**Product:** rotary-table surface grinder for steel rings and discs

**Who needs it and why**
- Job shops and repair shops that face bearing rings, spacers, cutters and seal discs in small batches.
- They want one machine that roughs, finishes and stops at size while the operator prepares the next piece.

**Work**
- Up to 380 mm diameter, 280 mm high and 80 kg, set down by hoist from straight above, clear of the wheel.
- The whole upper face must be free to grind.
- Flat faces, true within 0.01 mm across 380 mm.
- On rings with a bore of 50 mm or more, also convex faces to 15° and concave faces to 8°.

**Grinding**
- Uses the customers' straight wheels, 356 x 25.4 mm with a 127 mm bore, ground on the rim and worn down to 310 mm.
- Rim speed of a new wheel: 27 to 35 m/s.
- Roughing: 300 N along the cut and 750 N into the work, with the work turning at up to 80 rev/min.
- Work speed adjustable from 60 to 200 rev/min.
- Automatic traverse up to 50 mm/s.
- Automatic downfeed in steps of 0.015 mm or finer, up to 0.03 mm per double stroke, ending at a set size.

**Place and duty**
- Floor space 2.2 x 2.3 m with doors shut; height 2.3 m; 4.5 t filled.
- Work rests 900 to 1150 mm above the floor.
- 460 V, three-phase, 60 Hz.
- Two shifts, rooms up to 35 °C, wet grit everywhere. Coolant and oils are carried on the machine.

**Safety**
- No power for turning or traverse unless the work is held and its guard is shut.

**Making**
- 60 machines a year, by a machine-tool builder.
- One portal mill takes all large pieces. No production dies beyond small press tools.

# The design

**What the cut asks for**

1. **Wheel power.** A four-pole motor on 60 Hz runs at 1750 rev/min. Pulleys of 150 and 160 mm give 1750 x 150/160 = 1640 rev/min, so a new wheel's rim runs at π x 0.356 x 1640/60 = 30.6 m/s. The roughing cut then takes 300 x 30.6 = 9.2 kW. I choose 11.2 kW, which leaves about 350 N at the rim after belt losses.

2. **Work torque.** At the edge of a 380 mm piece the cut puts 300 x 0.19 = 57 N m on the work spindle. The chuck also carries 80 x 9.81 + 750 = 1.5 kN downward.

**Getting the work under the wheel and out again**

3. **The work travels and the wheel stays.** Straight wheels cut on their rim, so the spindle lies level. A traversing wheel head would carry spindle and motor on a second slide above the work, and any play there would show in the face. Instead the turning chuck rides on a table. The table's free travel is 305 mm. Run in, the wheel's edge passes 8 mm beyond the chuck's centre. Run out, a 380 mm piece stands 74 mm clear of the wheel hood, open to the hoist.

4. **One vee way and one flat, 340 mm apart.** Two vees would both locate the table sideways and fight each other. The chuck's axis lies midway between the ways. Aprons and wipers keep grit off, and metered oil feeds grooves in the bed.

5. **Tilt by a cradle on arc seats.** Its axis lies 199 mm above the chuck's face. At 15° the chuck's centre rises only 199 x (1 - cos 15°) = 7 mm. A hinge at the cradle's end, 215 mm from the chuck's axis, would lift it about 50 mm and eat into the work height. A 20 x 4 screw sets the angle and two strap shoes clamp it. The nut's stops allow 17° convex and 10° concave.

**Holding rings with the face free**

6. **An electromagnetic chuck, 429 mm across.** Clamps would stand in the wheel's way. A permanent-magnet chuck would hold through a power cut, but it gives no current by which to prove that it is on. This one lets go in a power cut, so a battery must feed the coils, and the off switch stay blocked, until work and wheel stand still; their run-down sets its size. Two coils of 1500 turns carry 1.8 A, or 2700 ampere-turns each. Radial poles let rings of many diameters bridge both polarities. Resin fills the 4 mm pole gaps and an O-ring seals the plate against coolant.

7. **Interlock.** The guard switch and a relay that senses coil current both lie in the oil pump's starter circuit. Lose either and the drives of chuck and table stop.

**One pump for turning, traverse and feed**

8. **Oil drive.** A geared electric motor could turn the chuck, but it would hang under a wet, tilting tub, and the table's cylinder needs a pump anyway. A 40 cm³ oil motor drives the chuck 1:1.8 through three belts. At the brief's limits the chuck takes 200 x 1.8 x 40 cm³ = 14.4 l/min. The 50 mm bore cylinder takes 1963 mm² x 50 mm/s = 5.9 l/min. The pump displaces 22 cm³ x 1160 rev/min = 25.5 l/min.

9. **Steady speed.** The pump holds 22 bar more than the chuck motor's feed, so the throttle always sees the same drop. Roughing needs 57/1.8 = 32 N m at the motor, about 50 bar before losses. With the 22 bar this stays below the pump's 105 bar limit.

10. **Table force.** At 20 bar the rod side pulls 1473 mm² x 2 N/mm² = 2.9 kN, less 0.2 kN from the 1 bar in the return. I estimate the drag of table, cradle and work at 1.4 kN. Dogs throw a pilot valve at each end of the stroke.

**Feeding down by hundredths**

11. **Screw and gears.** The slide hangs on a 38.1 x 6.35 mm screw. Spur gears 20:90:50 and crossed gears 17:34 make one handwheel turn 6.35 x 0.4 x 0.5 = 1.27 mm. A 125-tooth ratchet divides that into steps of 0.010 mm. An oil piston strokes the pawl at each inner reversal, and an adjustable shield lets it catch 0 to 4 teeth. Six missing teeth stop the feed at size, because a stroke of four can't bridge them.

12. **Backlash.** The slide, spindle and motor weigh an estimated 360 kg, or 3.5 kN. The 750 N cut can't lift them off the screw's loaded flank.

13. **Spindle.** A pair of 60 mm angular-contact bearings fixes it at the wheel end. A 50 mm pair floats at the pulley end, so the spindle can grow with heat. The motor could drive the spindle directly, but it would add its 405 mm length at the end and pass its heat and vibration straight to the wheel. It sits above the barrel and drives through four belts.

**How the pieces are made**

- **Base, column, table, slide, cradle and tub:** grey iron on foam patterns. This needs no permanent pattern and no draft, so ribs and pockets can go where the load and the tilting cradle want them. Base, column, table, slide and cradle are stress-relieved. The portal mill cuts the seats, and the sliding ways are scraped.
- **Smaller repeated castings** (chuck drive housing, button boxes, tilt handwheel): sand-cast; the boxes and the drive housing have 1.5° draft.
- **Spindles and feed screw:** 42CrMo4, turned; the spindles' seats are ground.
- **Valve spools:** 16MnCr5, case-hardened and ground to 0.04 mm clearance.
- **Aprons, shields, coolant and way-oil tanks, cabinet:** sheet steel, laser-cut, then bent or welded where the shape needs it.
- **Bought:** motors, pumps, bearings, belts, seals, hoses, switchgear, chuck controller, demagnetiser, readout.

**Order of assembly**

1. Set the base in the floor pan; fit control valve and cylinder, then the table.
2. Build cradle, tub, chuck, slip rings and oil motor aside, and lower them on as one unit.
3. Add column, slide, feed screw, cross shaft and feed box.
4. Slide in the spindle cartridge; fit hood, wheel, motor and belts.
5. Add guards, hydraulic unit, coolant tank, lubricator and cabinet; then pipe and wire.
6. Flush, set pressures, dress the wheel and grind the chuck in place.

**Check against the brief**

- Work diameter 380 mm, whole face free: met, the chuck is 429 mm across and the wheel passes its centre.
- Work height 280 mm: met, 330 mm under a new wheel.
- Work mass 80 kg: met for the spindle, whose 70 mm taper bearing takes far more than 1.5 kN. The hold of magnet and tilt clamps on 80 kg at 15° isn't shown and has to be worked out.
- Loading from above: met, 74 mm clear of the hood.
- Flatness 0.01 mm: to be tested.
- Tilt 15° and 8°: missed on low convex rings; otherwise met, 17° and 10°, if the dog turns the table back at the ring's bore. At 15° the chuck's rim rises 212.5 x sin 15° = 55 mm. A 10 mm high ring with a 50 mm bore is cut at 16 mm, 39 mm lower, but the slide's barrel hangs only 155 - 122 = 33 mm above the cut of a 310 mm wheel. A slimmer barrel, or a pole block under such rings, has to be worked out before release. The hood's edge ends 118 mm below the wheel's axis, so a 310 mm wheel leaves 155 - 118 = 37 mm under it. The rim of a 280 mm high ring comes up to 34 mm above the cut if the dog stays set for discs. With an edge 12 mm lower, the hood would touch the rim of a 380 mm ring with a 50 mm bore at 8° concave once the wheel is worn below about 315 mm. The coolant pipe ends 28 mm above the cut of a 310 mm wheel, where that ring comes up to 24 mm; a pipe 15 mm longer would touch it. The margin is thin for the largest ring: 280 mm high and tilted 15°, its raised edge clears a new wheel by less than 4 mm.
- Customers' wheels, new to worn: met, the hub takes the 127 mm bore and 25.4 mm width, and the head comes down far enough for 280 mm.
- Rim speed: met, 30.6 m/s.
- Roughing cut: met by calculation for wheel power and chuck drive (with full traverse the pump gives 11.7 l/min at 72 bar, or 1.4 kW before losses, of 2.2 kW); magnetic grip to be tested.
- Work speed: 200 rev/min met by pump flow; steady running at 60 rev/min to be tested.
- Traverse 50 mm/s: met by pump flow.
- Feed steps and range: met, 0.010 mm and up to 0.04 mm.
- Ending at size: missed. The feed stops at a set height, but wheel wear isn't sensed and leaves the work too high by as much. A gauge or a correction for wear must be added. The selector keeps its step until it is turned by hand, so how the machine goes from roughing to finishing unattended is open too.
- Floor and height: met, 1.96 x 2.01 m over pan and crank handle, 2.06 m high.
- Mass: met, 3856 kg dry and about 4060 kg filled.
- Chuck height: met, 1016 mm.
- Supply: met, the motors are made for 460 V and 60 Hz and draw 20 + 4.8 + 0.7 = 25.5 A through a 40 A isolator.
- Coolant and oils on the machine: met, 150 and 65 litres in tanks on the floor pan.
- Making: the processes above need no production dies. The base, the largest casting, is 1.23 x 1.28 x 0.70 m; the builder must say whether the portal mill takes it, and 60 sets a year.
- Two shifts at 35 °C in wet grit: missed, because long runs at 200 rev/min need an oil cooler. Usual work is to be tested; I estimate the oil at 23 K above the room there.
- Interlock: met for the drives. Safety in the run-down is missed: the guard can be opened while work and wheel still turn, and a power cut lets the work go.

**Weak spots**

- There is no oil cooler. Long runs at top chuck speed would want one. Two shifts at 200 rev/min are such a run, so one must go into the oil's return, sized for that heat, which is at most the pump motor's 2.2 kW. Its place, air and supply have to be worked out.
- At the top speed of 225 rev/min the 2.2 kW pump motor leaves about 30 N m at the chuck, or 160 N at the edge of the largest piece. Heavy cuts belong at low speed.
- At 8° concave the chuck's centre stays 15 to 20 mm beyond the wheel's reach, depending on where the dog is set. A disc without a bore can't be finished there.
- The chuck has no brake and coasts after the pump stops. The wheel keeps running. The guard is open on top and ends 1176 - 1016 = 160 mm above the chuck's face. It must become an enclosure within the pan, too high to reach over and locked until both stand still, so loading waits for the wheel. Its door, the hoist's way in and the proof of standstill have to be worked out.
- The head must be raised before the cradle is tilted. That is slow at 1.27 mm a turn, so a square on the cross shaft takes a nut runner at 3.175 mm a turn. A lock must hold the tilt handwheel until the head is up, or the tub can be wound into the running wheel. The handwheel rides on the table, so how the lock learns the head's height has to be worked out.

**Loose work beside a running wheel**

The model that follows doesn't have the locked enclosure, the coil battery with its blocked switch, the tilt lock or the oil cooler yet. All four hold up its release, and so do the clearance over low convex rings and the means to end at size.

design.py (build123d, millimetres) builds the pieces and their assembly, and ends with product, the parts list, where each made piece names the folder of its shop programs. Its other words: bodies: what moves as one, the first standing still; joins: how the copies of a body hold; joints: a tree, each at 0 in the pose drawn; after: joints that move first; holds_by: the pair that keeps a setting, or hand, or load; stops: copies that meet at the end of a range; loops: pins that close a linkage; couples: gears, screws, belts and cables; followers: pushed along until they touch; springs: their two ends; cables: drawn only; order: each copy with the way it comes from, and how far; show: about six seconds of the product at work; along: threaded on before the wire is fixed; pushed: stays until it is moved on; in_place: wound, tied or threaded where it sits; yearly: how many are made in a year; spec: the ratings, loads, sizes and flows of such a product; turn: leaves its place by turning; drives: what moves each axis; tools: tool points with their payload; harnesses: wires and cables with their ends, holds and runs, cut to length; fills: oil, gas, sand, potting or vacuum in a vessel, not drawn. Part 1 of 11:

FILE: design.py
"""Rotary surface grinder with a horizontal spindle and a tilting magnetic chuck on a hydraulic table.

x = 0 is the middle of the wheel and y = 0 its axis. The operator stands at +y; the table is run out for loading.
"""
from collections import namedtuple
from functools import cache
from math import acos, atan, atan2, cos, degrees, dist, pi, radians, sin, sqrt, tan

from build123d import *


RIGHT, LEFT, FRONT, REAR, UP, DOWN = (1, 0, 0), (-1, 0, 0), (0, 1, 0), (0, -1, 0), (0, 0, 1), (0, 0, -1)
CUT, KEEP = Mode.SUBTRACT, Mode.INTERSECT
PLAY, TIGHT, SEAT = 0.04, 0.03, 0.02  # running clearance, press, and the grip of a bearing's seat
ROOT_R, MILLED_R = 0.6, 0.5  # in the turned and the milled inside corners of hardened pieces
UNDERCUT = 3  # off the diameter where a ground seat meets its shoulder
DRAFT = 1.5  # degrees, on sand castings

# Floor pan and base
PAN_X, PAN_Y, PAN_RIM, FLOOR = (-1196, 760), (-1330, 440), 40, 3
BED_X, BED_Y, BED_TOP, WALL = (-540, 670), (-280, 390), 612, 28
BED_FRONT = BED_Y[1]
PLINTH_PROUD, PLINTH_TOP = 8, 195
LEG_X, LEG_Y, LEG_TOP = (135, 670), (-880, -318), 700
REAR_FACE = LEG_Y[0] - 20
BAR_HOLES, BAR_HOLE_D = [(-388, 60), (522, 60)], 52  # two lifting bars pass right through the base
WAY_Z, FLAT_Y, VEE_Y, VEE_DEPTH = 640, (-205, -135), 170, 32
TROUGH_Y, TROUGH_Z, DRAIN_D = -265, 582, 42.4
OIL_X, OIL_Z, OIL_GROOVE_X, OIL_GROOVE_W = 40, (512, 594), (-330, 290), 6
OIL_GROOVES = ((sum(FLAT_Y) / 2, WAY_Z - 2), (VEE_Y - 18, WAY_Z - 19), (VEE_Y + 18, WAY_Z - 19))  # y and floor

# Control valve: reversing pilot and start cock under the levers, chuck and table throttle under the knobs
SPOOL_Z, LEVER_X, THROTTLE_X = 539, (-187, 21), (-47, 89)
CONTROL_X, CONTROL_Y, CONTROL_Z = (-230, 118), (245, BED_FRONT), (485, 579)
SPOOL_D, STEM_D, COLLAR_D, COLLAR_T, LOW_Z, PULSE_Z = 30, 16, 34, 4, 505, 566
RETURN_Y, SPOOL_END_Y, PORT_Y, PRESSURE_Y, FRONT_SEAL_Y, EXHAUST_Y, DETENT_Y = 268, 272, 288, 312, 328, 330, 370
REVERSER_X, REVERSER_D, REVERSER_L, REVERSER_STROKE, PORT_PITCH = -146, 16, 136, 12, 20
DETENT_BALL, DETENT_DIMPLE = 6.5, 4.5
THROTTLE_SWING, THROTTLE_STOP_R, THROTTLE_TICKS, LEAK_Y = 115, 13.5, 11, 335
RETAINER_FACE, PILOT_Y, PILOT_REACH, PILOT_SEAT = BED_FRONT + 6, (338, 350), 119, 13
RETAINER_T, LEVER_FLANGE_D, KNOB_PLATE = RETAINER_FACE - BED_FRONT, 80, ((-27, 27), (-40, 27))
CONTROL_WINDOW, WINDOW_R, CONTROL_CHAMFER = ((CONTROL_X[0] - 1, CONTROL_X[1] + 1), (CONTROL_Z[0] - 1, CONTROL_Z[1])), 4, 3
LEVER_TURN, LEVER_RANGE, LEVER_STOP_R, STOP_PIN_D = (-100, 180), ((0, 60), (-60, 0)), 24, 5  # at either end the reverse lever ducks under the outer dog, for loading
PILOT_SWING, PILOT_D = LEVER_RANGE[0][1], PILOT_Y[1] - PILOT_Y[0]

# Table and its cylinder
FREE_TRAVEL, CUSHION_L, CUSHION_D, CUSHION_DEPTH = 305, 12.5, 38, 14  # a cushion lies beyond each end of the free travel
TABLE_TRAVEL, TABLE_X, TABLE_Y = FREE_TRAVEL + 2 * CUSHION_L, (-868, 315), (-310, 378)
TABLE_UNDER, VALLEY_Z, GUTTER_Z, DECK_Z, LIP_Z, APRON_SEAM = 655, 680, 712, 722, 755, -525
DOG_RAIL_Y, DOG_Z, DOG_X = (286, 330), 640, (-516, -281)  # the table turns back with the wheel's edge 8 past the chuck's centre
DOG_Y, DOG_W, DOG_T, DOG_NOSE_Z = sum(DOG_RAIL_Y) / 2, 20, 10, (647, 654)
CYLINDER_Z, CYLINDER_BORE, BARREL_D, ROD_D, PISTON_L = 605, 50, 60, 25, 40
CAP_SIDE, CAP_L, TIE_SQUARE, BORE_START = 75, 40, 54, -430
BORE_END = BORE_START + PISTON_L + TABLE_TRAVEL
ROD_LUG_X, ROD_LUG_W = (-850, -815), 90

# Cradle, tub and chuck; x is counted from the chuck's axis, except in CHUCK_X and TILT_BRACKET_X
CHUCK_X, CHUCK_D, CHUCK_TOP, POLE_T, CHUCK_UNDER = -318, 429, 1016, 25, 921
POLE_COUNT, POLE_GAP, POLE_R, POLE_SCREW_D = 18, 4, (22, 58, 184), 408  # the long poles begin at the first radius, the short ones at the second
COIL_R, COIL_Z, LINER_T, CORE_RELIEF, PLATE_SEAL = ((45, 100), (135, 190)), 941, 2, 4, (384, 3)
TILT_Z, TILT_R, TILT_RANGE = 1215, 470, (-10, 17)
ROCKER_Y, TONGUE_Y, TONGUE_H, CRADLE_END, CRADLE_TOP = (190, 250), (212, 228), 6, 215, 860
SHOE_R, SHOE_TURN, SHOE_GROOVE, SHOE_LIP = 490, 13, (446, 458), 7
TILT_SCREW_Y, TILT_SCREW_Z, TILT_SCREW_D, TILT_LEAD, FORK_X, TRUNNION_D = 135, 765, 20, 4, -150, 14
TILT_BRACKET_X, TILT_STOPS, TILT_RELIEF = (-700, -660), (94, 339), 8  # the nut runs between the stops, which are counted from the bracket
TILT_THREAD, TILT_STOP_THREAD = (TILT_STOPS[0] + TILT_RELIEF, TILT_STOPS[1] - TILT_RELIEF), (TILT_STOPS[1], TILT_STOPS[1] + 33)
TUB_R, TUB_WALL, TUB_FLOOR, TUB_LIP, TUB_TOP, BAND_TOP = 290, 12, 874, 985, 1122, 1218
CONTROLLER_PAD = (-334, -280), (-250, -155), (965, 1062)
POCKET = [(-305, -110), (-305, -400, 250), (73, -400, 20), (112, -240)]  # the bowed spray pocket behind the wheel
POCKET_FOOT, POCKET_STEP, POCKET_BEVEL, POCKET_UNDER = [(-300, -110), (-300, -380, 250), (70, -380, 20), (108, -240)], 980, 15, 903
BAND_WALL, BAND_PROUD, BAND_EDGE_R, BAND_BOSS_D, BAND_SCREW_AT = 6, 4, 9, 24, [(-289, -150), (-141, -368), (55, -384)]
TUB_RELIEF = [POCKET[2][:2], POCKET[3], (TUB_R, POCKET[3][1])]  # at full tilt and travel the column stands in this corner
SPOUTS = [(-275, -273), (95, -273)]  # one lies low at either tilt
TUB_CONDUIT, TUB_DROP, DRESSER_X, DRESSER_D, DRESSER_L = (-262, -331, 1012), (-272, -317), 255, 11, 45
GUARD_R, GUARD_ARC, GUARD_Z, GUARD_SWING, KNUCKLE_Z = TUB_R + 0.1, (64, 198), (977, 1176), 104, (1030, 1130)
GUARD_PIN_D, CATCH_SEAT, CATCH_Z = 12, TUB_R - 4.6, 995
CHUCK_MOTOR_AT, CHUCK_BELT_Z, CHUCK_BELTS, CHUCK_PULLEY_D, OIL_PULLEY_D = (-112, -400), 806, 3, 180, 100
MOTOR_SHIFT, MOTOR_SLOT_W, DRIVE_FLOOR_T = (-10, 20), 12, 12  # the oil motor slides along y to tension and to change the belts
DRIVE_X, DRIVE_Y, DRIVE_Z, DRIVE_LID_BOSS_Y = (-247, 15), (-490, -ROCKER_Y[1]), (754, 850), -330
UPPER_TAPER, LOWER_TAPER, UPPER_TAPER_Z, LOWER_TAPER_Z = (70, 110, 25), (60, 95, 23), 865, 780
QUILL_Z, QUILL_D, SPINDLE_HEAD_D, LEAD_BORE, SEAL_SLEEVE_D, CHUCK_HUB_Z = (770, 891), 150, 110, 14, 72, (740, 768)
LEAD_CHANNEL, COIL_H, BEARING_OIL_AT = ((-50, 140), (-4, 4), (974, 992)), 44, (-6, 840)
SLIP_RING_Z, SLIP_RING_D, SLIP_RING_BORE, SLIP_SLEEVE_Z = (680, 700), 60, 44, (671, 714)
EARTH_RING_Z, LEAD_LOOP_Z, ARM_X, ARM_FRONT, ARM_Z, ARM_T = 720, 660, (-141, 101), 99, 735, 3
COLLECTOR_X, COLLECTOR_Y, COLLECTOR_Z, COLLECTOR_T, CRADLE_UNDER = (-45, 45), (-123, 45), (652, ARM_Z - ARM_T), 3, CRADLE_TOP - 15

# Column and wheel slide
COLUMN_X, COLUMN_Y, COLUMN_SHOULDER, COLUMN_FOOT = (100, 650), (-825, -490), 1610, 735
GUIDE_X, GUIDE_Z, COLUMN_TOP, HEIGHT = (215, 625), 1070, 1645, 2057
THROAT_Z = (930, 1000)  # the tilted tub passes under the column's throat and under the keepers
DRIVE_RELIEF = ((COLUMN_X[0], 205), (-497, LEG_Y[1]), (634, 900))  # room in leg and column for the tilted chuck drive
BOLT_POCKET = ((GUIDE_X[0] - 10, 262), (-458, -362), (LEG_TOP + 18, 830))
SLIDE_X, SLIDE_Y, SLIDE_Z, GIB_T, KEEPER_T = (250, 590), (-245, -195), (1060, 1720), 8, 20
TALL_COVER_Y, COLUMN_CAP_Y = (-255, -170), (COLUMN_Y[0], -548)
WAY_WALL, SLIDE_LAND, COLUMN_GROOVE_X, COLUMN_GROOVE_Z = 35, 35, (SLIDE_X[0] + 55, SLIDE_X[1] - 55), (1400, 1596)
LIFT_RANGE, NUT_ARM_Z, NUT_ARM_W = (-55, 314), (1160, 1230), 90  # a wheel that is worn to 280 still reaches the chuck
SCREW_X, SCREW_Y, SCREW_D, SCREW_LEAD = 420, -370, 38.1, 6.35  # 1 1/2-4 Acme
SCREW_THREAD, NUT_D, WIPER_T, THRUST_CAP_TOP = (1080, 1560), 54, 4, 53
THRUST_SEATS, THRUST_WASHER_T, SCREW_COLLAR_D = (12, -25), 8, 43
SCREW_COLLAR_Z = [COLUMN_TOP + THRUST_SEATS[1] - 2 * THRUST_WASHER_T - z for z in (14, 0)]
DOWEL_X, DOWEL_Y = 648, (-853, -395)
SPLASH_Y, SPLASH_LEFT = -500, -97

# Wheel head
SPINDLE_Z, WHEEL_D, WHEEL_W, WHEEL_BORE, FLANGE_D = 1210, 356, 25.4, 127, 190
HEAD_X, SLEEVE_D, SLEEVE_X = (62, 511), 140, (46, 498)
BROW_X, BROW_TOP, SADDLE_R = (70, 86), SPINDLE_Z + 326, 82  # the motor lies low behind the brow, astride the spindle's barrel
NOSE = ((18, -14), (23.25, 28))  # taper 1:4
BALANCE_GROOVE, BALANCE_FLOOR, BALANCE_T = (59, 77), -25, 3
LABYRINTH_R, LABYRINTH_X, LABYRINTH_GAP, SPINDLE_SEAL, SPINDLE_SEAL_X = (38, 45), 22, 0.5, (72, 95, 10), 41
WHEEL_NUT_THREAD, WHEEL_NUT_H, NUT_COLLAR_D, NUT_COLLAR_T = (24, 1.5), 13, 58, 5
FRONT_BEARING, REAR_BEARING, FRONT_BEARING_X, REAR_BEARING_X = (60, 110, 22), (50, 90, 20), (52, 94), (440, 460)
BEARING_NIP = 0.03  # the front cap's flange stands so far off the sleeve until its screws are tightened
HOOD_R, HOOD_T, HOOD_X, HOOD_SKIRT, HOOD_LID_R = 193, 6, (-32, 56), (1092, 1135), 200
NOZZLE_X, NOZZLE_Y, NOZZLE_TOP = 80, 209, 1425
MOTOR_RISE, MOTOR_SHOULDER, MOTOR_FOOT, MOTOR_DROP, TAKE_UP = 219, HEAD_X[1] - 2, 132, 14, 20  # IEC 132M
MOTOR_Z = SPINDLE_Z + MOTOR_RISE
MOTOR_PLATE_X, MOTOR_PLATE_Y, MOTOR_PLATE_Z = (MOTOR_SHOULDER - 344, MOTOR_SHOULDER - 12), (80, 138), (MOTOR_Z - MOTOR_FOOT - 12, MOTOR_Z - MOTOR_FOOT)
JACK_AT, JACK_PAD = [(x, y) for x in (MOTOR_PLATE_X[0] + 22, MOTOR_PLATE_X[1] - 22) for y in (-115, 115)], SPINDLE_Z + 44
WHEEL_BELT_X, WHEEL_BELTS, SPINDLE_PULLEY_D, MOTOR_PULLEY_D, BELT_PITCH = HEAD_X[1] + 45, 4, 160, 150, 15  # SPA
PULLEY_W, PULLEY_WASHER_T, LOCK_WASHER_T = 68, 5, 2
BELT_GUARD_R, BELT_NECK_R, BELT_GUARD_WALL, BELT_PLATE_T, BELT_EAR_D, BELT_EAR_T = 108, 93, 5, 6, 30, 10
BELT_GUARD_X, BELT_WAIST_Z, BELT_GUARD_TOP = [HEAD_X[1] + x for x in (BELT_PLATE_T, 101, 148)], (SPINDLE_Z + 62, SPINDLE_Z + 160), MOTOR_Z + TAKE_UP + 89  # rim, neck and belly

# Downfeed
FEED_X, FEED_Y, FEED_Z, FEED_FACE = (147, 452), (BED_FRONT, 495), (462, 1005), 510
HAND_X, HAND_Z, HANDWHEEL_D, DIAL_D, DIAL_TICKS, TICK_L = 303, 845, 365, 230, 50, 12
SPUR_MODULE, PINION_TEETH, IDLER_TEETH, GEAR_TEETH, SPUR_Y, SPUR_W = 2.5, 20, 90, 50, 420, 25
SKEW_MODULE, SKEW_TEETH, SKEW_HELIX, SKEW_W, BACKLASH = 2, (17, 34), 45, 20, 0.08  # backlash of a pair in modules
CROSS_X, CROSS_Z, SHAFT_D = SCREW_X - SKEW_MODULE * sum(SKEW_TEETH) / 2 / cos(radians(SKEW_HELIX)), 540, 25
PULSE_WAY = [(170, 555), (428, 538)]
CRANK_SQUARE, CRANK_SQUARE_Y = 17, (FEED_FACE + 14, FEED_FACE + 34)
CROSS_BUSH, BOX_BUSH, COVER_BUSH, PILOT_BORE = (SHAFT_D, 32, 32), (SHAFT_D, 32, 25), (35, 44, 25), 32.1
DIAL_BORE, DIAL_T, DIAL_CLAMP_R, DIAL_CLAMP_L, DIAL_CLAMP_TURNS, SHIELD_SEAT_D = 32, 12, 46, 50, 30, 52
FEED_WALL, FEED_BACK, COVER_BOSS_Y, END_PLAY = 10, BED_FRONT + 16, FEED_FACE - COVER_BUSH[2], 0.3
RATCHET_D, RATCHET_TEETH, RATCHET_DEPTH, RATCHET_W, RATCHET_Y = 160, 125, 2.5, 12, 462  # a tooth is 0.01 of feed
FEED_BORE, FEED_ROD, FEED_CYLINDER_L, FEED_CYLINDER_H, FEED_CYLINDER_Y = 24, 12, 88, 60, (FEED_BACK + 4, 480)
PAWL_Z, PAWL_STROKE, PAWL_T, PAWL_PIVOT, PAWL_HEEL, PISTON_SPRING_Z, FEED_SEAL_Z, ROD_FLAT = 945, 25, 5, -10, 5, (10, 65), 68.5, 4
LIFTER_AT, LIFTER_BOSS_D = (HAND_X - 29, HAND_Z + 87.5), 14
SELECTOR_AT, FEED_KNOB_D, FEED_KNOB_H, DIAL_PLATE_T = (415, 945), 44, 28, 3
SEAL_LEAD, SEAL_LEAD_L = 20, 1.5  # the cone that leads the selector's O-ring into its bore
SELECTOR_THROW, SELECTOR_SWING, SELECTOR_STEM, CRANK_T, PAWL_SHIELD_T, PAWL_SHIELD_R = 16, 75, 12, 5.5, 2, RATCHET_D / 2 + 0.5

# Operator's stations
SHIELD_Y, SHIELD_Z, SHIELD_SEAM, POST_X = 310, (LIP_Z + 2, 1275), 221, (235, 335)
END_GUARD_X, END_GUARD_TOP = (470, 668), 854
STATION_X, STATION_Z, STATION_FACE, STATION_SCREW_INSET = (487, 633), (584, 756), 460, 9
DEMAG_X, DEMAG_Y, DEMAG_Z = (498, 690), (320, 480), (926, 1222)
PENDANT_X, PENDANT_Y, PENDANT_Z = (165, 415), (235, 330), (1346, 1546)
READOUT_W, READOUT_H, READOUT_Z, BUTTON_ROWS = 130, 106, 1438, range(1374, 1519, 48)
STATION_T, BOX_STOCK, BOX_FLOOR, BOX_FILLET, BUTTON_DEPTH, READOUT_BODY = 4, 2, 6, 3, 36, (100, 76)

# Cabinet
CABINET_X, CABINET_Y, CABINET_Z, CABINET_R, SHEET = (35, 662), (-998, -860), (819, 1601), 16, 2
DOOR_Y = (-1032, -1008)
HINGE_AT, HINGE_Z, DOOR_SWING = (CABINET_X[1] + 8, -1004), (960, 1460), 120
LATCH_X, LATCH_Z, CAM_RAMP, ISOLATOR_AT = 93, (1036, 1346), 20, (254, 1491)
CAM_Z = (DOOR_Y[0] - CABINET_Y[0] - 3 - PLAY, DOOR_Y[0] - CABINET_Y[0] - PLAY)
DOOR_SCREW_AT = [(412, 1550), (535, 1504), (587, 1504)]
CABINET_BOLT_AT = [(x, z) for x in (160, 590) for z in (870, 1550)]
DOOR_EDGE_R, SIDE_SCREW_AT = 10, (-944, 1303)
CABINET_SEAM, CABINET_LIP, HINGE_PIN_DEPTH = 280, 30, 20
PANEL_T, PANEL_GAP = 3, 2  # the gap takes the tips of the panel's screws
PANEL_Y, TERMINAL_PITCH, TERMINAL_COUNT, CONTROL_PITCH, CONTROL_COUNT = CABINET_Y[1] - SHEET - PANEL_GAP - PANEL_T, 10, 20, 6, 24
STARTER_X, RECTIFIER_X, TRANSFORMER_X, SWITCHGEAR_Z, POLE_PITCH = (225, 325, 425), 125, 550, 1230, 36  # coolant, oil, wheel
DUCT_SLOT_X, DUCT_Z, DUCT_W, DUCT_H = range(100, 576, 25), (1065, 1365), 40, 60

# Hydraulic unit
SUMP_X, SUMP_Y, SUMP_TOP = (-527, 70), (-1196, -335), 178
SUMP_LID_X, SUMP_LID_Y, SUMP_LID_T, GASKET_T, GASKET_SET = (-524, 50), (-830, -350), 10, 1.5, 1.2
SUMP_LID_TOP = SUMP_TOP + GASKET_SET + SUMP_LID_T
SUMP_MOUTH = ((SUMP_X[0] + 14, SUMP_LID_X[1] - 35), (SUMP_LID_Y[0] + 30, SUMP_LID_Y[1] - 30))
PUMP_Y, PUMP_Z, PUMP_MOTOR_R, PUMP_MOTOR_X, PUMP_FACE, SOLE_Z = -1031, 440, 186, (-680, -62), -46, (182, 222)
PUMP_FOOT, PUMP_MOUNT_D, PUMP_COVER_WALL = 24, 160, 5
PUMP_COVER_ENDS = [((-84, 72), (-84, 73), 42), ((-78, 56), (-72, 56), 38)]  # across, upward and corner radius, at the motor and at the closed end
LEG_EAR_T, LEG_EAR_Y = 12, 29  # the leg flange's ears are milled for its screws
PUMP_COVER_GAP, PUMP_COVER_HEM, PUMP_COVER_SEAT = 1, -62, 3
SAE_A_BORE, SAE_A_BOLTS, SAE_A_SHAFT = 82.6, 106.4, 15.875  # SAE A mount, of pump and chuck motor
B14_FACE, B14_SPIGOT, B14_BOLTS, HOLLOW_SHAFT_D = -12, 110, 130, 35  # the pump motor has the IEC flange B14 160
PUMP_SIDE, PUMP_BODY, PUMP_L, REGULATOR = 124, 98, 138, ((12, 56), (-112, -30), (74, 132))
SIGHT_AT, FILLER_AT, SUCTION_AT = (-224, SUMP_Y[0], 92), (19, -1108, SUMP_TOP), (5, -1000)
STRAINER_Z, HAND_HOLE, HAND_COVER, HAND_COVER_T = 46, ((-44, 48), (-968, -856)), ((-58, 63), (-976, -842)), 3
STACK_X, STACK_Y, STACK_Z, SECTION_H = (-84, 100), (-720, -585), 577, 53
SUBPLATE_TOP = STACK_Z + 3 * SECTION_H + 34
STACK_BORE, STACK_BORE_Y, STACK_SPOOL_X, STACK_STROKE, CAP_DEPTH, CROSSWAY_X = 16, -42, (-140, -80), 10, 38, (-110, -30)  # from a section's origin
INLET_Y, GALLERY_X, GALLERY_Y, CAP_THREAD = (37.5, 54, 37.5), STACK_X[1] + 16, (37.5, -20.5, 15), (24, 1.5)
RELIEF_AT = (-495, -630, 612)

# Coolant and way oil
TANK_X, TANK_Y, TANK_TOP, TANK_SEAM, TANK_T = (-1068, -566), (-703, 30), 533, -465, 3
TANK_DECK_T = 6
TANK_RIM = TANK_TOP - TANK_DECK_T
COOLANT_PUMP_AT, OUTLET_TURN, FUNNEL_X = (-972, -585), -20, -655
LUBE_X, LUBE_Y, LUBE_TOP = (293, 742), (-1315, -1102), 205
LUBE_BLOCK = ((300, 382), (-1283, -1247), (LUBE_TOP - 32, LUBE_TOP))
SWITCH_AT = (288, -975, 392)
HOSE_CLIP_AT, HOSE_CLIP_LEAN = (-42, -868, 1226), 12

Pipe = namedtuple("Pipe", "d pitch reach")
BSP18, BSP14, BSP38, BSP12 = Pipe(9.728, 0.907, 18), Pipe(13.157, 1.337, 21), Pipe(16.662, 1.337, 24), Pipe(20.955, 1.814, 29)
BSP1, BSP114, PIPE_GRIP = Pipe(33.249, 2.309, 38), Pipe(41.91, 2.309, 44), 10
PIPES, PIPE_D, PIPE_WALL = (BSP18, BSP14, BSP38, BSP12, BSP1, BSP114), 33.7, 3.2
HOSE_FLATS, HOSE_TAIL_BORE, COOLANT_TAIL_BORE = {BSP38: 22, BSP12: 27}, {BSP38: 5.9, BSP12: 8}, 12  # the tails of hoses DN10, DN12 and DN16
BENT_END_LEG, BENT_END_TURN = 42, 45
SMALL_PIPE_D, MAIN_CONDUIT_D, CONDUIT_THREAD_L, CONDUIT_PROUD = 21.3, 42.4, 18, 8
GALLERY_D, EXHAUST_D = 11.8, 8.8  # the tap drills of their plugs
HOSE_END_L, TUBE_FITTING_L, CONNECTOR_L, CONDUIT_D = 55, 22, 28, 21.5
ADAPTOR_L, SWIVEL_NUT_Z, EXTENSION_L, RESTRICTOR_L = 19, (10, 25), 40, 28
M20, M32, GLAND_L, CABLE_D, SUPPLY_D = (20, 1.5), (32, 1.5), 26, 10, 20  # cable glands, and the cables that they grip
SENSOR_THREAD, GROMMET_D = (12, 1), 16


# ---------------------------------------------------------------- Places

def aim(point, way=UP, side=None):
    """A place whose z points along way and whose x points to side."""
    return Plane(point, x_dir=side or (FRONT if abs(way[0]) == 1 else RIGHT), z_dir=way).location


def polar(r, angle):
    return r * cos(radians(angle)), r * sin(radians(angle))


def circle(d, count, start=0):
    return [polar(d / 2, start + 360 * k / count) for k in range(count)]


def grid(us, vs):
    return [(u, v) for u in us for v in vs]


def around(middle, width):
    return middle - width / 2, middle + width / 2


def inset(span, by):
    return span[0] + by, span[1] - by


def mid(span):
    return (span[0] + span[1]) / 2


def spot(place, z=0):
    return tuple((place * Pos(0, 0, z)).position)


def heading(place):
    return tuple(round(c, 6) for c in Plane(place).z_dir)


def branch(place, size, side=1):
    """The side port of an elbow, tee or cross."""
    return place * Pos(side * size.reach, 0, size.reach) * Rot(0, side * 90, 0)


def onward(place, size):
    """The far port of a tee or cross."""
    return place * Pos(0, 0, 2 * size.reach)


def idler_centre():
    """Where the idler meshes with both the handwheel's pinion and the cross shaft's gear."""
    a, b = (SPUR_MODULE * (IDLER_TEETH + teeth) / 2 for teeth in (PINION_TEETH, GEAR_TEETH))
    c = dist((HAND_X, HAND_Z), (CROSS_X, CROSS_Z))
    dx, dz = polar(a, degrees(atan2(CROSS_Z - HAND_Z, CROSS_X - HAND_X) - acos((a * a + c * c - b * b) / (2 * a * c))))
    return HAND_X + dx, HAND_Z + dz


def meshed(x, z, teeth):
    """The place of a spur gear, turned so that its teeth enter the idler's gaps."""
    line = degrees(atan2(IDLER_Z - z, x - IDLER_X))
    return aim((x, SPUR_Y, z), FRONT) * Rot(0, 0, (line + 180 + (180 + line * IDLER_TEETH) / teeth) % (360 / teeth))


IDLER_X, IDLER_Z = idler_centre()
ORIGIN, ON_CHUCK = Location(), Pos(CHUCK_X, 0, 0)
BASE, BED_FACE, LEG_BACK = Pos(0, 0, FLOOR), Pos(0, BED_FRONT, SPOOL_Z), Pos(SCREW_X, LEG_Y[0], FLOOR)
TABLE, CRADLE = Pos(CHUCK_X, 0, WAY_Z), Pos(CHUCK_X, 0, CRADLE_TOP)
COLUMN, HEAD = Pos(SCREW_X, SCREW_Y, LEG_TOP), Pos(0, 0, SPINDLE_Z)
FEED, CABINET = Pos(HAND_X, BED_FRONT, HAND_Z), Pos(CABINET_X[0], CABINET_Y[1], CABINET_Z[0])
SUMP, TANK, LUBE = (Pos(x[0], y[0], FLOOR) for x, y in ((SUMP_X, SUMP_Y), (TANK_X, TANK_Y), (LUBE_X, LUBE_Y)))
CYLINDER = aim((BORE_START, 0, CYLINDER_Z), RIGHT)
SPINDLE, WHEEL_MOTOR = aim((0, 0, SPINDLE_Z), RIGHT), aim((MOTOR_SHOULDER, 0, MOTOR_Z), RIGHT)
CHUCK, OIL_MOTOR = Pos(CHUCK_X, 0, CHUCK_UNDER), ON_CHUCK * Pos(*CHUCK_MOTOR_AT, DRIVE_Z[0])
MOTOR_NUTS = [OIL_MOTOR * Pos(*at, DRIVE_FLOOR_T) for at in circle(SAE_A_BOLTS, 2)]
TILT_SCREW = aim((TILT_BRACKET_X[1], TILT_SCREW_Y, TILT_SCREW_Z), RIGHT)
TILT_NUT = aim((CHUCK_X + FORK_X, TILT_SCREW_Y, TILT_SCREW_Z), RIGHT)
TILT_HANDLE = aim((-49, 0, -78), DOWN)
TUB_GRIP, GRIP_LEDGE = Pos(-180, -358, 0) * Rot(0, 0, -30), 926
GUARD_PIN = polar(GUARD_R + SHEET + 10, GUARD_ARC[1] - 1)
GUARD_HINGE = ON_CHUCK * Pos(*GUARD_PIN, KNUCKLE_Z[0])
GUARD_CATCH = ON_CHUCK * aim((0, CATCH_SEAT, CATCH_Z), FRONT)
GUARD_KNOB = ON_CHUCK * Rot(0, 0, 73) * aim((GUARD_R + SHEET, 0, 1030), RIGHT)
FEED_SCREW, CROSS_SHAFT = Pos(SCREW_X, SCREW_Y, CROSS_Z), aim((CROSS_X, SCREW_Y, CROSS_Z), FRONT)
THRUST = Pos(SCREW_X, SCREW_Y, COLUMN_TOP)
THRUST_BEARINGS = [THRUST * aim((0, 0, z), way) for z, way in zip(THRUST_SEATS, (UP, DOWN))]
HAND_SHAFT, FEED_GEAR, IDLER = meshed(HAND_X, HAND_Z, PINION_TEETH), meshed(CROSS_X, CROSS_Z, GEAR_TEETH), aim((IDLER_X, SPUR_Y, IDLER_Z), FRONT)
RATCHET, DIAL, HANDWHEEL = (aim((HAND_X, y, HAND_Z), FRONT) for y in (RATCHET_Y, FEED_FACE + 4, FEED_FACE + 26))
DIAL_CLAMP = DIAL * Pos(0, DIAL_CLAMP_R, DIAL_T + DIAL_CLAMP_L)
FEED_PISTON = aim((353, RATCHET_Y, PAWL_Z), RIGHT)
PAWL, PISTON_SPRING = FEED_PISTON * Pos(0, 0, PAWL_PIVOT), FEED_PISTON * aim((0, 0, PISTON_SPRING_Z[1]), DOWN)
PAWL_SPRING = PAWL * Pos(0, 3.2, PAWL_HEEL)
SELECTOR_REACH, SELECTOR_TURN = dist(SELECTOR_AT, (HAND_X, HAND_Z)), degrees(atan2(HAND_Z - SELECTOR_AT[1], SELECTOR_AT[0] - HAND_X))
PAWL_SHIELD = aim((HAND_X, COVER_BOSS_Y - 0.1, HAND_Z), FRONT)
SELECTOR, SELECTOR_CRANK = (aim((SELECTOR_AT[0], y, SELECTOR_AT[1]), FRONT) * Rot(0, 0, SELECTOR_TURN) for y in (FEED_FACE + DIAL_PLATE_T + 0.1, FEED_Y[1] - 0.2 - CRANK_T))
SENSOR_AT = mid(POST_X), HAND_Z + 77  # it counts the ratchet's teeth for the readout
FEED_SENSOR, POST_GROMMET = (aim((SENSOR_AT[0], y, SENSOR_AT[1]), REAR) for y in (BED_FRONT, SHIELD_Y))
POST_WAY = mid(POST_X), SHIELD_Y - 20
PUMP_MOTOR = aim((PUMP_MOTOR_X[1], PUMP_Y, PUMP_Z), RIGHT)
PUMP = aim((PUMP_FACE, PUMP_Y, PUMP_Z), RIGHT)
COOLANT_PUMP = Pos(*COOLANT_PUMP_AT, TANK_TOP) * Rot(0, 0, OUTLET_TURN)
STACK, RELIEF, SWITCH = Pos(STACK_X[1], mid(STACK_Y), STACK_Z), Pos(RELIEF_AT), Pos(SWITCH_AT)
ISOLATOR = aim((ISOLATOR_AT[0], DOOR_Y[0], ISOLATOR_AT[1]), REAR)
LEVER_SPOOLS = [aim((x, RETAINER_FACE, SPOOL_Z), FRONT) for x in LEVER_X]
THROTTLES = [aim((x, RETAINER_FACE, SPOOL_Z), FRONT) for x in THROTTLE_X]
LEVER_FLANGES, KNOB_PLATES = ([place * Pos(0, 0, -RETAINER_T) for place in places] for places in (LEVER_SPOOLS, THROTTLES))
LEVERS = [place * Rot(0, 0, turn) for place, turn in zip(LEVER_SPOOLS, LEVER_TURN)]
PILOT_LEVER = Pos(LEVER_X[0], mid(PILOT_Y), SPOOL_Z) * Rot(0, -PILOT_SWING / 2, 0) * Pos(0, 0, PILOT_SEAT)
REVERSER = aim((REVERSER_X + REVERSER_STROKE / 2, PORT_Y, LOW_Z), RIGHT)
SPOOL_SEAL_Y = [FRONT_SEAL_Y, *[EXHAUST_Y + 20] * 3]
SPOOL_SEALS = [aim((x, y, SPOOL_Z), FRONT) for x, y in zip((*LEVER_X, *THROTTLE_X), SPOOL_SEAL_Y)]
SPOOL_PLUGS = [aim((x, CONTROL_Y[0], SPOOL_Z), REAR) for x in (*LEVER_X, *THROTTLE_X)]
DETENT = Pos(LEVER_X[0], DETENT_Y, SPOOL_Z + (SPOOL_D - PLAY + sqrt(DETENT_BALL ** 2 - DETENT_DIMPLE ** 2)) / 2)
DETENT_SPRING = DETENT * Pos(0, 0, 2.4)
DOGS = [Pos(x, DOG_Y, DOG_Z) * Rot(0, 0, turn) for x, turn in zip(DOG_X, (0, 180))]  # the low nose ends the inward stroke, the high nose the outward one
DOG_NUTS = [aim((x, DOG_Y, DOG_Z), DOWN) for x in DOG_X]
TILT_AXIS = ON_CHUCK * aim((0, ROCKER_Y[0], TILT_Z), FRONT, DOWN)
SHOES = [TILT_AXIS * Rot(0, 0, turn) * Pos(SHOE_R, 0, 0) for turn in (SHOE_TURN, -SHOE_TURN)]
SLIP_RINGS = [ON_CHUCK * Pos(0, 0, z) for z in SLIP_RING_Z]
BRUSHES = [ON_CHUCK * aim((0, -SLIP_RING_D / 2, z), REAR) for z in (*SLIP_RING_Z, EARTH_RING_Z)]
COLLECTOR_GROMMET = ON_CHUCK * aim((COLLECTOR_X[0], -107, SLIP_RING_Z[1]), LEFT)
PULLEY_SHIELDS = [ON_CHUCK * Pos(x, mid((ARM_T - ROCKER_Y[0], ARM_FRONT)), CRADLE_UNDER) * Rot(0, 0, turn) for x, turn in zip(ARM_X, (180, 0))]
CABLE_CLIP, CHUCK_NUT = ON_CHUCK * aim((-215, -160, CRADLE_UNDER), DOWN), ON_CHUCK * aim((0, 0, CHUCK_HUB_Z[0] - 1.25), DOWN)
TIE_RODS = [CYLINDER * aim((u, v, -CAP_L), DOWN) for u, v in grid(around(0, TIE_SQUARE), around(0, TIE_SQUARE))]
GIBS = [Pos(x, mid(SLIDE_Y), mid((GUIDE_Z, COLUMN_TOP))) * Rot(0, 0, turn) for x, turn in zip(SLIDE_X, (180, 0))]
KEEPERS = [Pos(x, SLIDE_Y[1], mid((GUIDE_Z, COLUMN_TOP))) * Rot(0, turn, 0) for x, turn in zip(GUIDE_X, (0, 180))]
FRONT_BEARINGS, REAR_BEARINGS = ([SPINDLE * Pos(0, 0, x) for x in xs] for xs in (FRONT_BEARING_X, REAR_BEARING_X))
JACK_STUDS = [Pos(x, y, MOTOR_PLATE_Z[1] + 17 + TAKE_UP) for x, y in JACK_AT]
MOTOR_PLATES = [Pos(mid(MOTOR_PLATE_X), 0, MOTOR_PLATE_Z[0]) * Rot(0, 0, turn) for turn in (0, 180)]
JACK_NUTS = [aim((x, y, z), way) for z, way in zip(MOTOR_PLATE_Z, (DOWN, UP)) for x, y in JACK_AT]
WHEEL_BELT_PLACES = [aim((WHEEL_BELT_X + BELT_PITCH * (k - (WHEEL_BELTS - 1) / 2), 0, SPINDLE_Z), RIGHT, UP) for k in range(WHEEL_BELTS)]
CHUCK_BELT_PLACES = [aim((CHUCK_X, 0, CHUCK_BELT_Z + BELT_PITCH * (k - (CHUCK_BELTS - 1) / 2)), UP, (*CHUCK_MOTOR_AT, 0)) for k in range(CHUCK_BELTS)]
CROSS_BUSHES = [aim((CROSS_X, -330, CROSS_Z), REAR), aim((CROSS_X, BED_FRONT + 8, CROSS_Z), FRONT)]  # the front one stands out and centres the feed box
SECTIONS = [STACK * Pos(0, 0, SECTION_H * k) for k in range(3)]
SPOOL_CAPS = [place * aim((STACK_X[0] - STACK_X[1], STACK_BORE_Y, SECTION_H / 2), LEFT) for place in SECTIONS]
STACK_SPOOLS = [place * aim((STACK_SPOOL_X[0], STACK_BORE_Y, SECTION_H / 2), LEFT) for place in SECTIONS]
SECTION_PORTS = [place * aim((0, y, SECTION_H / 2), RIGHT) for place, inlet in zip(SECTIONS, INLET_Y) for y in (STACK_BORE_Y, inlet)]
SECTION_DRAINS = [place * aim((-155, STACK_BORE_Y, 0), DOWN) for place in SECTIONS[1:]]
SECTION_SEALS, DRAIN_SEALS = ([place * Pos(0, 0, -0.75) for place in places] for places in (SECTION_PORTS, SECTION_DRAINS))
HINGES = [Pos(*HINGE_AT, z) for z in HINGE_Z]
LATCHES = [aim((LATCH_X, DOOR_Y[0], z), REAR) for z in LATCH_Z]
STARTERS = [aim((x, PANEL_Y, SWITCHGEAR_Z), REAR) for x in STARTER_X]
PANEL_WASHERS = [aim((x, PANEL_Y + PANEL_T, z), FRONT) for x, z in CABINET_BOLT_AT]
RECTIFIER, TRANSFORMER = (aim((x, PANEL_Y, SWITCHGEAR_Z), REAR, UP) for x in (RECTIFIER_X, TRANSFORMER_X))
MAIN_SWITCH, FUSES = (aim((x, PANEL_Y, ISOLATOR_AT[1]), REAR) for x in (ISOLATOR_AT[0], STARTER_X[2]))
TERMINALS, CONTROL_TERMINALS, EARTH_BAR = (aim((x, PANEL_Y, z), REAR) for x, z in ((320, 940), (535, 970), (565, 1470)))
DUCTS = [aim((mid((DUCT_SLOT_X[0], DUCT_SLOT_X[-1])), PANEL_Y, z), REAR) for z in DUCT_Z]
DOOR_CORNERS = [aim((x, DOOR_Y[0], z), FRONT) * Rot(0, 0, turn) for (x, z), turn in zip(grid(inset(CABINET_X, CABINET_R), inset(CABINET_Z, CABINET_R)), (90, 180, 0, 270))]
STATION, PENDANT = (aim((mid(x), face - STATION_T, mid(z)), FRONT) for x, face, z in ((STATION_X, STATION_FACE, STATION_Z), (PENDANT_X, PENDANT_Y[1], PENDANT_Z)))
READOUT = aim((mid(PENDANT_X), PENDANT_Y[1], READOUT_Z), FRONT)
READOUT_SCREW_AT, LUG_T = grid(around(0, READOUT_W - 14), around(0, READOUT_H - 14)), 0.8
EARTH_POINTS = [aim((518, BED_FRONT + BOX_FLOOR + 6, 667), FRONT), aim((260, PENDANT_Y[0] + BOX_FLOOR + 6, 1490), FRONT)]
GUARD_SWITCH, GUARD_MAGNET = (ON_CHUCK * aim((-r, 0, z), LEFT, UP) for r, z in ((TUB_R, 948), (GUARD_R + SHEET, 1003)))
BUTTONS = [aim((x, STATION_FACE, z), FRONT) for x, z in ((592, 702), (534, 702), (592, 632))]
STOP_BUTTON = aim((534, STATION_FACE, 632), FRONT)
FEED_TOP_KNOBS = [Pos(x, 450, FEED_Z[1]) for x in (187, 308, 409)]  # they close the oil holes over gears, pawl and selector
OIL_CUP = Pos(222, 462, FEED_Z[1])
FEED_KNOB = aim((186, FEED_FACE + DIAL_PLATE_T, 768), FRONT)  # it closes the hole through which the idler is oiled
LUBE_PUMP, LUBE_FILLER = Pos(560, -1200, LUBE_TOP - 4), Pos(700, -1160, LUBE_TOP)
CONDUIT_FLANGE = aim((CABINET_X[0], -903, 922), LEFT)
LEG_FLANGE = aim((LEG_X[0], -838, 540), LEFT)
BALL_HANDLES = [place * aim((23, 0, 35), RIGHT) for place in LEVERS]
TIE_ROD_ENDS = [place * Pos(0, 0, 9) for place in TIE_RODS]
POLE_TURNS = [360 * (k + 0.5) / POLE_COUNT for k in range(POLE_COUNT)]
LONG_POLES, SHORT_POLES = ([ON_CHUCK * Pos(0, 0, CHUCK_TOP - POLE_T) * Rot(0, 0, turn) for turn in turns] for turns in (POLE_TURNS[1::3], POLE_TURNS[::3] + POLE_TURNS[2::3]))
SPACERS = FRONT_BEARINGS[0] * Pos(0, 0, FRONT_BEARING[2])
SPINDLE_PULLEY, MOTOR_PULLEY = (aim((WHEEL_BELT_X, 0, z), RIGHT) for z in (SPINDLE_Z, MOTOR_Z))
PULLEY_WASHERS = [place * Pos(0, 0, PULLEY_W / 2) for place in (SPINDLE_PULLEY, MOTOR_PULLEY)]
LOCK_WASHERS = [place * Pos(0, 0, PULLEY_WASHER_T) for place in PULLEY_WASHERS]
TANK_ENDS = [Pos(x, TANK_Y[0], FLOOR) * Rot(0, 0, 90) for x in (TANK_X[0] + TANK_T, TANK_X[1])]
LUBE_END, LUBE_BACK = (Pos(LUBE_X[0], y, FLOOR) for y in (LUBE_Y[0], LUBE_Y[1] - TANK_T))
LATCH_NUTS = [place * aim((0, 0, -SHEET), DOWN) for place in LATCHES]
DOOR_NUTS = [aim((x, DOOR_Y[0] + SHEET, z), FRONT) for x, z in DOOR_SCREW_AT]
DOOR_NUTS += [DOOR_NUTS[-1] * Pos(0, 0, 6.2)]  # holds the door's earth lug
PENDANT_STOP = aim((mid(PENDANT_X) - 93, PENDANT_Y[1], BUTTON_ROWS[-1]), FRONT)
COOLANT_BUTTONS = [aim((x, PENDANT_Y[1], BUTTON_ROWS[-1]), FRONT) for x in around(mid(PENDANT_X), 90)]
READOUT_BUTTONS = [aim((x, PENDANT_Y[1], z), FRONT) for x, rows in zip(around(mid(PENDANT_X), 186), (BUTTON_ROWS[:-1], BUTTON_ROWS)) for z in rows]
PUSH_BUTTONS = BUTTONS + COOLANT_BUTTONS + READOUT_BUTTONS
STOP_BUTTONS = [STOP_BUTTON, PENDANT_STOP]
STATION_HOLES, PENDANT_HOLES = [*BUTTONS, STOP_BUTTON], [*COOLANT_BUTTONS, *READOUT_BUTTONS, PENDANT_STOP]
BUTTON_NUTS = [place * aim((0, 0, -STATION_T), DOWN) for place in STATION_HOLES + PENDANT_HOLES]

# Ports, and the fittings that are screwed into them
OIL_MOTOR_PORTS = [OIL_MOTOR * aim((13, -50, -51), REAR), OIL_MOTOR * aim((0, 0, -130), DOWN)]
PUMP_PORT, SUCTION = aim((PUMP_FACE + 102, PUMP_Y + PUMP_SIDE / 2, PUMP_Z), FRONT), aim((PUMP_FACE + 36, SUCTION_AT[1], PUMP_Z - PUMP_SIDE / 2 - 4), DOWN)
SUCTION_ELBOW, STRAINER = (aim((SUCTION_AT[0], SUCTION_AT[1] + BSP1.reach, STRAINER_Z), way, UP) for way in (REAR, FRONT))
SUCTION_L = spot(SUCTION)[2] - STRAINER_Z - BSP1.reach + PIPE_GRIP
SUCTION_OFFSET = SUCTION_AT[0] - spot(SUCTION)[0]
SUCTION_PATH = [(0, 0, -PIPE_GRIP), (0, 0, 70), (SUCTION_OFFSET, 0, 175), (SUCTION_OFFSET, 0, SUCTION_L)]
SUBPLATE_PORTS = [aim((STACK_X[1] + 7, y, SUBPLATE_TOP - 15), (-1, 0, 1), FRONT) for y in (STACK_Y[1] - 30, STACK_Y[1] - 90)]
STACK_PORTS = [aim((-55, STACK_Y[1], STACK_Z + 16), FRONT, (-1, 0, 1)), aim((-55, STACK_Y[0] + 20, STACK_Z), DOWN, LEFT), STACK * aim((-60, INLET_Y[0], 0), DOWN)]
SUMP_PORTS = [Pos(x, y, SUMP_LID_TOP) for x, y in (RELIEF_AT[:2], (-262, -560), (-430, -705), (-15, -410), (-195, -640))]
CASE_DRAIN_ENDS = [PUMP * aim((PUMP_BODY / 2, 0, 36), RIGHT), Pos(-60, -760, SUMP_LID_TOP)]  # the pump's leak oil
DROP_PIPES = [place * aim((0, 0, -SUMP_LID_T), DOWN) for place in (*SUMP_PORTS[:4], CASE_DRAIN_ENDS[1])]
TANK_SOCKET = aim((mid(TANK_X), TANK_Y[1], 26), FRONT)
DRAIN_PLUGS = [aim((SUMP_X[1], -700, 26), RIGHT), TANK_SOCKET * Pos(0, 0, 14)]
RELIEF_PORT = RELIEF * Pos(0, 0, -14) * Rot(0, 14, 0) * aim((-45, 0, 0), LEFT)
BED_PORTS = [aim((OIL_X, BED_Y[0], OIL_Z[0]), REAR), aim((LEG_X[0], -800, 330), LEFT)]
WAY_OIL_PLUG, COLUMN_OIL_OUTLET = aim((OIL_X, BED_FRONT, OIL_Z[1]), FRONT), aim((235, -822, 330), REAR)
DRAIN = aim((BED_X[0], TROUGH_Y, TROUGH_Z), LEFT, DOWN)
DRIVE_OIL_PORT = ON_CHUCK * aim((DRIVE_X[1], -455, 838), RIGHT, DOWN)
CAP_PORTS = [aim((x, 0, CYLINDER_Z - CAP_SIDE / 2), DOWN) for x in (BORE_START - 22, BORE_END + 22)]
BEARING_OIL = ON_CHUCK * aim((BEARING_OIL_AT[0], DRIVE_Y[1], BEARING_OIL_AT[1]), FRONT)
REVERSER_PORTS = [aim((REVERSER_X + PORT_PITCH * k, CONTROL_Y[0], LOW_Z), REAR) for k in range(-2, 3)]  # exhaust, rod end, pressure, blind end, exhaust
REVERSER_ENDS = [aim((x, PORT_Y, CONTROL_Z[0]), DOWN) for x in around(REVERSER_X, REVERSER_L - 8)]
REVERSER_PLUG, EXHAUST_GALLERY = aim((CONTROL_X[0], PORT_Y, LOW_Z), LEFT), aim((CONTROL_X[1], EXHAUST_Y, LOW_Z), RIGHT)
DRAIN_GALLERY, PILOT_GALLERY, PRESSURE_GALLERY = (aim((CONTROL_X[0], y, SPOOL_Z), LEFT) for y in (RETURN_Y, PORT_Y, PRESSURE_Y))

RETURN_GALLERY, START_GALLERY = (aim((CONTROL_X[1], y, z), RIGHT) for y, z in ((RETURN_Y, SPOOL_Z), (PRESSURE_Y, LOW_Z)))
COCK_PORTS = [aim((x, CONTROL_Y[0], LOW_Z), REAR) for x in (LEVER_X[1], THROTTLE_X[0])]  # supply, chuck motor
COCK_RISERS = [aim((x, PORT_Y, CONTROL_Z[0]), DOWN) for x in (LEVER_X[1], THROTTLE_X[0])]
START_RISER, EXHAUST_RISER = (aim((x, y, CONTROL_Z[0]), DOWN) for x, y in ((LEVER_X[1], PRESSURE_Y), (THROTTLE_X[1], EXHAUST_Y)))
TABLE_PORTS = [aim((x, PRESSURE_Y, CONTROL_Z[0]), DOWN) for x in (THROTTLE_X[0], REVERSER_X)]  # to the reducing valve, and back from it
PULSE_PORT = aim((spot(REVERSER_ENDS[1])[0], CONTROL_Y[0], PULSE_Z), REAR)
PILOT_DRAIN_ENDS = [aim((REVERSER_X, CONTROL_Y[0], SPOOL_Z), REAR), Pos(-15, -480, SUMP_LID_TOP)]
LOAD_SIGNAL_ENDS = [aim((GALLERY_X, STACK_Y[0] - 8, STACK_Z + SECTION_H), REAR), PUMP * aim((REGULATOR[0][1], -92, mid(REGULATOR[2])), RIGHT)]
RETURN_PORT = aim((mid((LEVER_X[1], THROTTLE_X[1])), CONTROL_Y[0], SPOOL_Z), REAR)
CONTROL_PLUGS = [*REVERSER_PORTS[::2], *REVERSER_ENDS, START_RISER, EXHAUST_RISER, START_GALLERY, DRAIN_GALLERY, RETURN_GALLERY, PILOT_GALLERY, EXHAUST_GALLERY]
GALLERY_PLUGS = [PRESSURE_GALLERY, *COCK_RISERS]
SUPPLY_PORTS = [STACK * aim((LEG_X[0] - STACK_X[1], y, SECTION_H * k), RIGHT)
                for y, k in ((STACK_BORE_Y, 0.5), (INLET_Y[0], 0.5), (12, 1.5), (58, 1.5), (STACK_BORE_Y, 1.5))]  # return, supply, chuck motor, to and from the reducing valve
WALL_PORTS, MOTOR_NIPPLES = [*CAP_PORTS, SUPPLY_PORTS[0], *SUPPLY_PORTS[3:]], [OIL_MOTOR_PORTS[0], *SUPPLY_PORTS[1:3]]  # long adaptors and extensions bring the hoses' nuts clear of the base's walls
WALL_MOUTHS, MOTOR_MOUTHS = ([place * Pos(0, 0, EXTENSION_L) for place in places] for places in (WALL_PORTS, MOTOR_NIPPLES))
VALVE_PLUGS = [place * aim((x, STACK_Y[0] - mid(STACK_Y), SECTION_H / 2), REAR) for place in SECTIONS for x in CROSSWAY_X] + [STACK * aim((STACK_X[0] - STACK_X[1], 45, 22), LEFT)]
SUBPLATE_PLUGS = [aim((GALLERY_X, mid(STACK_Y) + y, STACK_Z - 10), DOWN) for y in GALLERY_Y] + [aim((GALLERY_X, STACK_Y[0] - 8, STACK_Z + 2.5 * SECTION_H), REAR)]
STACK_PLUGS, SMALL_PLUGS = VALVE_PLUGS + SUBPLATE_PLUGS, [*CONTROL_PLUGS, WAY_OIL_PLUG]
OIL_LINE_ENDS = [*WALL_MOUTHS, *REVERSER_PORTS[1::2], RETURN_PORT, *TABLE_PORTS]
PULSE_ENDS = [PULSE_PORT * Pos(0, 0, RESTRICTOR_L), FEED_PISTON * aim((0, -FEED_CYLINDER_H / 2, 75), REAR)]
LUBE_FEED_ENDS = [aim((LUBE_BLOCK[0][1], mid(LUBE_BLOCK[1]), LUBE_TOP - 22), RIGHT), LUBE_PUMP * aim((-45, 0, -18), LEFT)]
LUBE_PORTS = [aim((312, -1268, LUBE_TOP), UP, FRONT), aim((362, -1262, LUBE_TOP))]
SWITCH_PORT = SWITCH * aim((25, 0, 0), RIGHT, DOWN)
LUBE_RUN = branch(LUBE_PORTS[0], BSP38) * Rot(0, 0, 90)
CROSSES = [LUBE_RUN * Pos(0, 0, 24 + 2 * BSP38.reach * k) for k in range(2)]
LUBE_TEE = LUBE_PORTS[1] * Pos(0, 0, 24)
SHORT_NIPPLES, LONG_NIPPLES = [LUBE_RUN, LUBE_PORTS[1], SWITCH_PORT], [onward(CROSSES[1], BSP38), onward(LUBE_TEE, BSP38)]
SMALL_ELBOWS = [LONG_NIPPLES[0] * Pos(0, 0, EXTENSION_L), branch(CROSSES[1], BSP38, -1) * Rot(0, 0, 90), SWITCH_PORT * Pos(0, 0, 24), DRIVE_OIL_PORT]
SMALL_HOSE_ENDS = [*(branch(place, BSP38) for place in (*CROSSES, *SMALL_ELBOWS)), *BED_PORTS]
METER_PLUGS = {copy: branch(place, BSP38) for copy, place in (("Cross-1", CROSSES[0]), ("Cross-2", CROSSES[1]), ("Small elbow-2", SMALL_ELBOWS[1]))}
MOTOR_ELBOW = MOTOR_MOUTHS[0] * Rot(0, 0, 205)
ELBOWS = [MOTOR_ELBOW, *STACK_PORTS[:2], SUMP_PORTS[3] * Rot(0, 0, 180)]
ELBOW_ENDS = [branch(place, BSP12) for place in ELBOWS]
CHECK_VALVE = COOLANT_PUMP * aim((110, 0, 42), RIGHT, UP)
COCK = Pos(NOZZLE_X, NOZZLE_Y, NOZZLE_TOP)
HOSE_CLIP = Pos(HOSE_CLIP_AT) * Rot(0, -HOSE_CLIP_LEAN, 0)
RETURN_TOP = SUMP_PORTS[1] * Pos(0, 0, 265)
